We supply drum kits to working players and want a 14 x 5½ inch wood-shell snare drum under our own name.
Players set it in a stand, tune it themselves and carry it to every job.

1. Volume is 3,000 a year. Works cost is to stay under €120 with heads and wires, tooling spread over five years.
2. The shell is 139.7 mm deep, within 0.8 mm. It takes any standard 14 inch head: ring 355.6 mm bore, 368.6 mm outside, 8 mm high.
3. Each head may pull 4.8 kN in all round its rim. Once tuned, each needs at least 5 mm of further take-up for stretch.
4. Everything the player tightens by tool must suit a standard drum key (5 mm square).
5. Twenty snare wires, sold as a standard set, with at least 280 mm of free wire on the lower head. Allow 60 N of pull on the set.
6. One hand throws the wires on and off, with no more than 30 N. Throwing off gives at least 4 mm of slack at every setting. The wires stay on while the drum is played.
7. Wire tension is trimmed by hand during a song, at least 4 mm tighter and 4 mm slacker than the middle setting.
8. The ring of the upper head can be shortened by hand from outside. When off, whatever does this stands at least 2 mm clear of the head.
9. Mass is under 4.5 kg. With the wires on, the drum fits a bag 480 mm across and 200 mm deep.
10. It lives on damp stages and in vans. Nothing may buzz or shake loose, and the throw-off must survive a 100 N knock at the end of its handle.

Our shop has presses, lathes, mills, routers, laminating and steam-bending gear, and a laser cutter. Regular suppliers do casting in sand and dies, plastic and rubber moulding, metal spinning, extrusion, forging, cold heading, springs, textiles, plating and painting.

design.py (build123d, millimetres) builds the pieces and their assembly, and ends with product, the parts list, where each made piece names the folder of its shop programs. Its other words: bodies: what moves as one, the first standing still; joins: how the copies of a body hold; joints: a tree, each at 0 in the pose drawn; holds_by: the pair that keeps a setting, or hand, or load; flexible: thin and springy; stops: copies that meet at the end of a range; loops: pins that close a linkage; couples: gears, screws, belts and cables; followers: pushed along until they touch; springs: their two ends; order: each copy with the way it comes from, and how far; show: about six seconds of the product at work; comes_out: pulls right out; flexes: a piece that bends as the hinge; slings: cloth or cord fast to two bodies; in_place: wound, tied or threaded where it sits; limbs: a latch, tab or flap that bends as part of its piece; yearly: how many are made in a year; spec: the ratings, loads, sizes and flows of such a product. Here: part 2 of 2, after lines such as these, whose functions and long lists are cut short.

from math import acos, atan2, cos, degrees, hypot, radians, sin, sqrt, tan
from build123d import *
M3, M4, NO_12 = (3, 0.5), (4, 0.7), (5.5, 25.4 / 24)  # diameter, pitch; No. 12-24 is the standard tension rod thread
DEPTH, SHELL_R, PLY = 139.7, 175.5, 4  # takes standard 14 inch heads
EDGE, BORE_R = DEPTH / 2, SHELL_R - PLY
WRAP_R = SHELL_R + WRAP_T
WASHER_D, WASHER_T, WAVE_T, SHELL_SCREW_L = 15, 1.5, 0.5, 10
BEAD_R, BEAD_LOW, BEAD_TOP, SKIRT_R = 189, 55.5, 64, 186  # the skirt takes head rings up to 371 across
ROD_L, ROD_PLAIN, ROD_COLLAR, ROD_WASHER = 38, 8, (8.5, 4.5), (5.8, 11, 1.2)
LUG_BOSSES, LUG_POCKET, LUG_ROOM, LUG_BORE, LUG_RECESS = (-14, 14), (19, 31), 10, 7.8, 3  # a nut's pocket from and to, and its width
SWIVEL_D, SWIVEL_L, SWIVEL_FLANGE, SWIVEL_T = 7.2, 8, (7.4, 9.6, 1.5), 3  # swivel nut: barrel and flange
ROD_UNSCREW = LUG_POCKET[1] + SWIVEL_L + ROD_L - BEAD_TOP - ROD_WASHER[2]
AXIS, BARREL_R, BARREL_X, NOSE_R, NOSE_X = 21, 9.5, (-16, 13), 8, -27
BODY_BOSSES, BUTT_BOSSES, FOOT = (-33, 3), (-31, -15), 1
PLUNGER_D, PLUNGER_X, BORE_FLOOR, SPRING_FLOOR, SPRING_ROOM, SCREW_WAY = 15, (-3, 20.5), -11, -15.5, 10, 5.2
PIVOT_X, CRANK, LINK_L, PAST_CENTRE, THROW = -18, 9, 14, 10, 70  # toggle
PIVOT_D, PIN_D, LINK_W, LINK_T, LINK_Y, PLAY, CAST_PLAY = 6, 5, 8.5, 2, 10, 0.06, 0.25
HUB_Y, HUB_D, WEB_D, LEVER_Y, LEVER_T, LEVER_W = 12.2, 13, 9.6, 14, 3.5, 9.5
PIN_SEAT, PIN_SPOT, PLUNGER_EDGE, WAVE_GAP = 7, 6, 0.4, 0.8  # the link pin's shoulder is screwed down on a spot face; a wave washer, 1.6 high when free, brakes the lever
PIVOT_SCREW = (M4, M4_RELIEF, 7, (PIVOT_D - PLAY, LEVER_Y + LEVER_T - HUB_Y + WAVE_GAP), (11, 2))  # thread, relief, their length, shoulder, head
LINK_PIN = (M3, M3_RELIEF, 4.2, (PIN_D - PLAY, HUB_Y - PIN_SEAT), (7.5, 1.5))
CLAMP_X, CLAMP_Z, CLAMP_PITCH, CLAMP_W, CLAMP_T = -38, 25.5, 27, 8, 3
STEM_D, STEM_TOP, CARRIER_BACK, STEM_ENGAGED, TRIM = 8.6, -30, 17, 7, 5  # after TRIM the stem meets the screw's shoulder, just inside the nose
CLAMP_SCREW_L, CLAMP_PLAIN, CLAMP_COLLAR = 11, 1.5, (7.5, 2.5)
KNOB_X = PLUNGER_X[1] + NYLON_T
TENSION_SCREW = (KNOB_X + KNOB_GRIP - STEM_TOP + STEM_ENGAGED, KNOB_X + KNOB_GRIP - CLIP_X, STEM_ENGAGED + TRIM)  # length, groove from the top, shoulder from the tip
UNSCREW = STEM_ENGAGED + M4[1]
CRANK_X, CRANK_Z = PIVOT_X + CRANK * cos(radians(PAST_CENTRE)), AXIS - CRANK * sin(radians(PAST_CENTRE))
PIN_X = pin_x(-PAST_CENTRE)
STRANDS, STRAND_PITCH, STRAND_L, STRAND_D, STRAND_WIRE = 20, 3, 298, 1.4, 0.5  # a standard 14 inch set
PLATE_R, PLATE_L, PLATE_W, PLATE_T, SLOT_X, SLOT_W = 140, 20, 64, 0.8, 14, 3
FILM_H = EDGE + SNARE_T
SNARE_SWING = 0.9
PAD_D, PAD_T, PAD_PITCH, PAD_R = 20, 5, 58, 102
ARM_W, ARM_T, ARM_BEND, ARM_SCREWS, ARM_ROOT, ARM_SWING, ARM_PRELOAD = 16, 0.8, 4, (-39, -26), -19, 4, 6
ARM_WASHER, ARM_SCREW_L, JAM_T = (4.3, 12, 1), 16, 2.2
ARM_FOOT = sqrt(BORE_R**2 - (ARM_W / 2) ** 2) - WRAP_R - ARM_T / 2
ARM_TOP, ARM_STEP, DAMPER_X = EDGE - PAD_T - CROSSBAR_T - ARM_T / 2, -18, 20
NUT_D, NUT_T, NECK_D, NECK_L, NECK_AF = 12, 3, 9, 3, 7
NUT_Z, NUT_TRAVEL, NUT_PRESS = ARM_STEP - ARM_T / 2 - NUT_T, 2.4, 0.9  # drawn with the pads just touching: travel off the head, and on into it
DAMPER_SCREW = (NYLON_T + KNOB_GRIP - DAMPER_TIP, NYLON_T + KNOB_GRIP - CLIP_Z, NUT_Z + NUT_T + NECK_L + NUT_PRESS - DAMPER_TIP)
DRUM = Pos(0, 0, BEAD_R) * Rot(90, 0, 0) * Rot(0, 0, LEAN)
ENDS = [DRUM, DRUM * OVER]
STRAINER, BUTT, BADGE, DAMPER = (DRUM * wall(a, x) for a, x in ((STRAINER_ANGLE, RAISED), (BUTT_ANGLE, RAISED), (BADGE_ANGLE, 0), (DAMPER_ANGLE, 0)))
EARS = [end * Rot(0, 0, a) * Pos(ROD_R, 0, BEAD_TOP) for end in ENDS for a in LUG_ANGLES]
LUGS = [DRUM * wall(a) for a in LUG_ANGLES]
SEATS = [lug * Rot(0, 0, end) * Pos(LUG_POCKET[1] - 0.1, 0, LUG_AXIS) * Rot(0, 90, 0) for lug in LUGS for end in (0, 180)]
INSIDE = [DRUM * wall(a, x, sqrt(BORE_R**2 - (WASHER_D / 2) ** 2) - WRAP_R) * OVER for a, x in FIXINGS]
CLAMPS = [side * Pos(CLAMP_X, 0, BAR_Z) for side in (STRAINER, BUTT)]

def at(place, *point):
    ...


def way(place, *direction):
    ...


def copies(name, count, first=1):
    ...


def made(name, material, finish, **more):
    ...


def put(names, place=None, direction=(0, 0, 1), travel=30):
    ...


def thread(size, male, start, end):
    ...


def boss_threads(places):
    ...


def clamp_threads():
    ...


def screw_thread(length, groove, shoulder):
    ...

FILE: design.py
def shoulder_thread(size, relief, length, shoulder, head):
    return [thread(size, True, (0, 0, -shoulder[1] - length), (0, 0, -shoulder[1]))]

def loaded_lug(k):
    """The steps that load the k-th lug from its foot: each nut goes up into its pocket and out into its bore, and a retainer is pushed in behind it."""
    nuts = [{"put": [f"Swivel nut-{n + 1}"], "path": [way(SEATS[n], 0, 0, -SWIVEL_L - 0.4), way(LUGS[k], 0, 0, -30)]} for n in (2 * k, 2 * k + 1)]
    return {"group": f"lug {k + 1}", "steps": [put(f"Lug-{k + 1}"), *nuts, put(copies("Nut retainer", 2, 2 * k + 1), LUGS[k], INWARD)]}


def screwed_on(k):
    """The steps that fix the k-th fitting from inside the shell."""
    return [put(copies(name, 2, 2 * k + 1), INSIDE[2 * k], travel=20) for name in ("Shell washer", "Spring washer", "Shell screw")]


def hooped(k, name):
    """The steps that fit a hoop and its rods."""
    return [put(name, ENDS[k]), put(copies("Rod washer", 8, 8 * k + 1), ENDS[k]), put(copies("Tension rod", 8, 8 * k + 1), ENDS[k], travel=60)]


X, BACK, SIDE, INWARD = (1, 0, 0), (-1, 0, 0), (0, -1, 0), (0, 0, -1)
STEEL, HEADED, BRASS = "free-cutting steel 11SMnPb30", "cold-heading steel C10C", "brass C360"
product = {
    "name": "Snare drum, 14 x 5.5 inch",
    "yearly": 3000,
    "pieces": {
        **made("Shell", "plywood", "maple"),  # birch plies
        **made("Reinforcing ring", "beech", "beech"),
        **made("Wrap", "acetate", "#202328 plastic"),
        **made("Badge", "aluminium 5052-H32", "aluminium"),
        **made("Eyelet", "brass C260", "brass", set=True),
        **made("Lug", "zinc", "chrome", threads=boss_threads(LUG_BOSSES)),
        **made("Swivel nut", HEADED, "nickel", threads=[thread(NO_12, False, (0, 0, SWIVEL_L), (0, 0, -SWIVEL_T))]),
        **made("Nut retainer", "rubber EPDM", "black rubber"),
        **made("Batter hoop", "zinc", "chrome"),
        **made("Snare hoop", "zinc", "chrome"),
        **made("Tension rod", HEADED, "chrome", threads=[thread(NO_12, True, (0, 0, -ROD_L), (0, 0, -ROD_PLAIN))]),
        **made("Strainer body", "zinc", "chrome", threads=[*boss_threads(BODY_BOSSES), thread(M4, False, (PIVOT_X, -HUB_Y, AXIS), (PIVOT_X, -SPRING_ROOM / 2, AXIS))]),
        **made("Buffer", "rubber NBR", "black rubber"),
        **made("Plunger", STEEL, "nickel", threads=[thread(M3, False, (0, -PIN_SEAT, PIN_X - PLUNGER_X[0]), (0, -SCREW_WAY / 2, PIN_X - PLUNGER_X[0]))]),
        **made("Lever", "zinc", "chrome"),
        **made("Link", "steel DC01", "nickel"),
        **made("Link pin", STEEL, "nickel", threads=shoulder_thread(*LINK_PIN)),
        **made("Pivot screw", STEEL, "nickel", threads=shoulder_thread(*PIVOT_SCREW)),
        **made("Knob", "zinc", "chrome"),
        **made("Tension screw", STEEL, "nickel", threads=screw_thread(*TENSION_SCREW)),
        **made("Carrier spring", "spring steel", "steel"),
        **made("Carrier", "zinc", "chrome", threads=[*clamp_threads(), thread(M4, False, (STEM_TOP, 0, AXIS), (CLAMP_X - CLAMP_W / 2, 0, AXIS))]),
        **made("Butt", "zinc", "chrome", threads=[*boss_threads(BUTT_BOSSES), *clamp_threads()]),
        **made("Clamp bar", "steel C45", "chrome"),
        **made("Clamp screw", HEADED, "chrome", threads=[thread(M4, True, (0, 0, -CLAMP_SCREW_L), (0, 0, -CLAMP_PLAIN))]),
        **made("Strap", "fabric", "#e2601f fabric", flexible=True),
        **made("Damper arm", "stainless spring steel 301", "steel", flexible=True),
        **made("Crossbar", "steel DC01", "zinc steel"),
        **made("Felt pad", "felt", "white felt"),
        **made("Felt washer", "felt", "white felt"),
        **made("Damper screw", STEEL, "nickel", threads=screw_thread(*DAMPER_SCREW)),
        **made("Damper nut", BRASS, "brass", threads=[thread(M4, False, (0, 0, 0), (0, 0, NUT_T + NECK_L))]),
        "Batter film": {"bought": "coated batter drum head 14 inch, 10 mil", "material": "PET", "finish": "#f6f6f8 paint", "flexible": True},
        "Batter ring": {"bought": "coated batter drum head 14 inch, 10 mil", "material": "aluminium", "finish": "aluminium", "grams": 100},
        "Snare film": {"bought": "snare-side drum head 14 inch", "material": "PET", "finish": "clear", "flexible": True},
        "Snare ring": {"bought": "snare-side drum head 14 inch", "material": "aluminium", "finish": "aluminium", "grams": 100},
        "Snare strand": {"bought": "snare wire set 14 inch, 20 strands, at least 280 between its plates", "material": "spring steel", "finish": "steel", "flexible": True, "grams": 0.6},
        "End plate": {"bought": "snare wire set 14 inch, 20 strands, at least 280 between its plates", "material": "steel", "finish": "steel"},
        "Rod washer": {"bought": "plain washer No. 12, 5.8 x 11 x 1.2", "material": "steel", "finish": "chrome"},
        "Shell washer": {"bought": f"fender washer M4, 4.3 x {WASHER_D} x {WASHER_T}", "material": "steel", "finish": "zinc steel"},
        "Spring washer": {"bought": "DIN137 M4"},
        "Shell screw": {"bought": f"ISO7045 M4x{SHELL_SCREW_L}"},
        "Friction washer": {"bought": "NYLON M5", "finish": "black plastic"},
        "Rivet": {"bought": "RIVET 3x1.8"},
        "Lever washer": {"bought": "DIN137 M6"},
        "Arm washer": {"bought": "large washer ISO 7093 M4, 4.3 x 12 x 1", "material": "steel", "finish": "zinc steel"},
        "Arm screw": {"bought": f"ISO7045 M4x{ARM_SCREW_L}"},
        "Arm nut": {"bought": "ISO10511 M4"},
        "Damper washer": {"bought": "ISO7089 M5"},
        "Clip": {"bought": "DIN6799 4"},
        "Jam nut": {"bought": "ISO4035 M4"},  # the keeper nut is locked against it
        "Keeper nut": {"bought": "ISO10511 M4"},
    },
    "bodies": {
        "drum": ["Shell-1"],
        "lever": ["Lever-1"],
        "link": ["Link-1"],
        "plunger": ["Plunger-1", "Link pin-1", "Friction washer-1"],
        "knob": ["Knob-1", "Tension screw-1", "Clip-1"],
        "carrier": ["Carrier-1", "Clamp bar-1", *copies("Clamp screw", 2)],
        "snares": [*copies("End plate", 2), *copies("Snare strand", STRANDS)],
        "damper knob": ["Knob-2", "Damper screw-1", "Clip-2", "Jam nut-1", "Keeper nut-1"],
        "damper nut": ["Damper nut-1"],
        **{f"rod {k}": [f"Tension rod-{k}"] for k in range(1, len(EARS) + 1)},
    },
    "joins": [
        *[[name, "Shell-1", "glue"] for name in (*copies("Reinforcing ring", 2), "Wrap-1")],
        ["Eyelet-1", "Shell-1", "stake"],
        ["Buffer-1", "Strainer body-1", "glue"],
        ["Pivot screw-1", "Strainer body-1", "glue"],  # thread-locking compound
        ["Link pin-1", "Plunger-1", "glue"],  # thread-locking compound
        ["Tension screw-1", "Knob-1", "press"],
        ["Damper screw-1", "Knob-2", "press"],
        *[[strand, plate, "solder"] for strand in copies("Snare strand", STRANDS) for plate in copies("End plate", 2)],  # as the set is sold
        *[[pad, "Crossbar-1", "glue"] for pad in copies("Felt pad", 2)],
        *[[f"Strap-{k}", f"End plate-{k}", "tie"] for k in (1, 2)],  # looped through the slot without a knot
        *[[f"Strap-{k}", f"Clamp bar-{k}", "clamp"] for k in (1, 2)],
    ],

    "joints": [
        {"name": "throw", "type": "hinge", "on": "drum", "moves": "lever", "at": at(STRAINER, PIVOT_X, -LEVER_Y, AXIS), "axis": way(STRAINER, *SIDE), "range": [0, THROW]},
        {"name": "link", "type": "hinge", "on": "lever", "moves": "link", "at": at(STRAINER, CRANK_X, -LINK_Y, CRANK_Z), "axis": way(STRAINER, *SIDE)},
        {"name": "drop", "type": "slide", "on": "drum", "moves": "plunger", "at": at(STRAINER, PIN_X, 0, AXIS), "axis": way(STRAINER, *BACK)},  # the knob lands on the buffer just before the lever's heel meets its stop
        {"name": "tension", "type": "hinge", "on": "plunger", "moves": "knob", "at": at(STRAINER, KNOB_X, 0, AXIS), "axis": way(STRAINER, *BACK), "range": [-360 * UNSCREW / M4[1], 360 * TRIM / M4[1]],
         "holds_by": ["Friction washer-1", "Knob-1"]},
        {"name": "trim", "type": "slide", "on": "plunger", "moves": "carrier", "at": at(STRAINER, CLAMP_X, 0, AXIS), "axis": way(STRAINER, *X), "range": [-UNSCREW, TRIM], "comes_out": True},
        {"name": "snares", "type": "hinge", "on": "drum", "moves": "snares", "at": at(DRUM, PLATE_R + PLATE_L, 0, -FILM_H), "axis": way(DRUM, *SIDE), "range": [0, SNARE_SWING], "flexes": "Strap-2"},
        {"name": "damper", "type": "hinge", "on": "drum", "moves": "damper knob", "at": at(DAMPER, DAMPER_X, 0, 0), "axis": way(DAMPER, 0, 0, 1), "range": [-360 * NUT_PRESS / M4[1], 360 * NUT_TRAVEL / M4[1]],
         "holds_by": ["Friction washer-2", "Knob-2"]},
        {"name": "damper nut", "type": "slide", "on": "drum", "moves": "damper nut", "at": at(DAMPER, DAMPER_X, 0, NUT_Z), "axis": way(DAMPER, *INWARD), "range": [-NUT_PRESS, NUT_TRAVEL]},
        *[{"name": f"rod {k}", "type": "screw", "on": "drum", "moves": f"rod {k}", "at": ear.position, "axis": way(ear, 0, 0, 1), "pitch": NO_12[1],
           "range": [0, 360 * (ROD_UNSCREW / NO_12[1] + 1)], "comes_out": True} for k, ear in enumerate(EARS, 1)],
    ],
    "loops": [{"between": ["link", "plunger"], "at": at(STRAINER, PIN_X, -LINK_Y, AXIS), "axis": way(STRAINER, *SIDE)}],
    "stops": [
        {"joint": "throw", "at": 0, "between": ["Lever-1", "Strainer body-1"]},
        {"joint": "throw", "at": THROW, "between": ["Lever-1", "Strainer body-1"]},
        {"joint": "trim", "at": TRIM, "between": ["Carrier-1", "Tension screw-1"]},
        {"joint": "damper nut", "at": -NUT_PRESS, "between": ["Damper nut-1", "Damper screw-1"]},
        {"joint": "damper nut", "at": NUT_TRAVEL, "between": ["Damper nut-1", "Jam nut-1"]},
    ],
    "couples": [
        {"follows": "trim", "drive": "tension", "ratio": M4[1] / 360, "between": ["Carrier-1", "Tension screw-1"]},
        {"follows": "damper nut", "drive": "damper", "ratio": M4[1] / 360, "between": ["Damper nut-1", "Damper screw-1"]},
    ],
    "limbs": [{"name": "damper arm", "of": "Damper arm-1", "box": [[ARM_ROOT, -ARM_W, PAD_R - WRAP_R - PAD_D], [EDGE, ARM_W, 0]], "at": at(DAMPER, ARM_ROOT, 0, ARM_FOOT), "axis": way(DAMPER, 0, 1, 0),
               "range": [-ARM_SWING / 2, ARM_SWING], "with": ["Crossbar-1", *copies("Rivet", 2), *copies("Felt pad", 2)]}],
    "followers": [{"joint": "damper arm", "between": ["damper arm", "Damper nut-1"], "toward": 1}],
    "slings": [["Strap-1", "carrier", "snares"]],
    "springs": [{"copy": "Carrier spring-1", "from": ["carrier", at(STRAINER, STEM_TOP, 0, AXIS)], "to": ["drum", at(STRAINER, SPRING_FLOOR, 0, AXIS)]}],
    "order": [
        put("Shell-1"),
        *[put(f"Reinforcing ring-{k + 1}", end) for k, end in enumerate(ENDS)],  # each is trimmed to the shell's bore and sprung in
        put("Wrap-1", DRUM, travel=DEPTH),  # wound on and seamed on the shell, not slid over it
        put("Badge-1", BADGE), put("Eyelet-1", BADGE),
        *[step for k, lug in enumerate(LUGS) for step in (loaded_lug(k), put(f"@lug {k + 1}", lug), *screwed_on(k))],
        {"group": "strainer", "steps": [
            put("Strainer body-1"), put("Buffer-1", STRAINER, X),
            {"group": "plunger", "steps": [put("Knob-1"), *[put(name, STRAINER, BACK, 70) for name in ("Tension screw-1", "Friction washer-1", "Plunger-1")], put("Clip-1", STRAINER, travel=10)]},
            put("@plunger", STRAINER, X, 70),
            *[put(name, STRAINER, SIDE) for name in ("Link-1", "Link pin-1", "Lever-1", "Lever washer-1", "Pivot screw-1")],
            put("Carrier spring-1", STRAINER, BACK, 40), put("Carrier-1", STRAINER, BACK)]},
        put("@strainer", STRAINER), *screwed_on(8),
        put("Butt-1", BUTT), *screwed_on(9),
        {"group": "damper", "steps": [put("Damper arm-1"), put("Crossbar-1", DAMPER, X), put(copies("Rivet", 2), DAMPER, X), put(copies("Felt pad", 2), DAMPER, X)]},
        put("Friction washer-2", DAMPER),
        {"group": "damper knob", "steps": [put("Knob-2"), put("Damper screw-1", DAMPER, INWARD)]},
        put("@damper knob", DAMPER, travel=50), *[put(name, DAMPER, INWARD) for name in ("Felt washer-1", "Damper washer-1")], put("Clip-2", DAMPER, BACK, 10),
        put("@damper", DAMPER, INWARD), put(copies("Arm washer", 2), DAMPER), put(copies("Arm screw", 2), DAMPER), put(copies("Arm nut", 2), DAMPER, INWARD, 15),
        *[put(name, DAMPER, INWARD, 20) for name in ("Damper nut-1", "Jam nut-1", "Keeper nut-1")],
        put(["Snare film-1", "Snare ring-1"], ENDS[1]), *hooped(1, "Snare hoop-1"),
        put(["Batter film-1", "Batter ring-1"], ENDS[0]), *hooped(0, "Batter hoop-1"),
        {"group": "snares", "steps": [put(copies("End plate", 2)), put(copies("Snare strand", STRANDS), DRUM)]},
        put("@snares", ENDS[1]),
        {"put": copies("Strap", 2), "in_place": "threaded"},
        *[step for k, place in enumerate(CLAMPS) for step in (put(f"Clamp bar-{k + 1}", place), put(copies("Clamp screw", 2, 2 * k + 1), place))],
    ],
    "spec": {
        "size": [None, None, 2 * BEAD_R],
        "grams": 3800,
        "work": [{"drive": "throw", "by": "finger", "out": "drop", "travel": 6.5, "newtons": 60}],
        "loads": [
            {"on": "Carrier-1", "newtons": 60, "way": way(STRAINER, *BACK)},
            {"on": "Butt-1", "newtons": 60, "way": way(BUTT, *BACK), "at": at(BUTT, CLAMP_X, 0, CLAMP_Z)},
            {"on": "Tension rod-1", "newtons": 600, "way": way(DRUM, 0, 0, 1)},
            {"joint": "throw", "newtons": 100},
            {"joint": "tension", "newton_metres": 0.8},
        ],
    },
    "show": [
        {"move": {"throw": THROW, "snares": SNARE_SWING}, "seconds": 1.2},
        {"move": {"throw": 0, "snares": 0}, "seconds": 1.2},
        {"move": {"tension": 1440, "damper": 1200}, "seconds": 1},
        {"move": {"tension": 0, "damper": 0}, "seconds": 1},
        {"move": {"rod 4": 720, "rod 8": 720}, "seconds": 0.8},
        {"move": {"rod 4": 0, "rod 8": 0}, "seconds": 0.8},
    ],
}
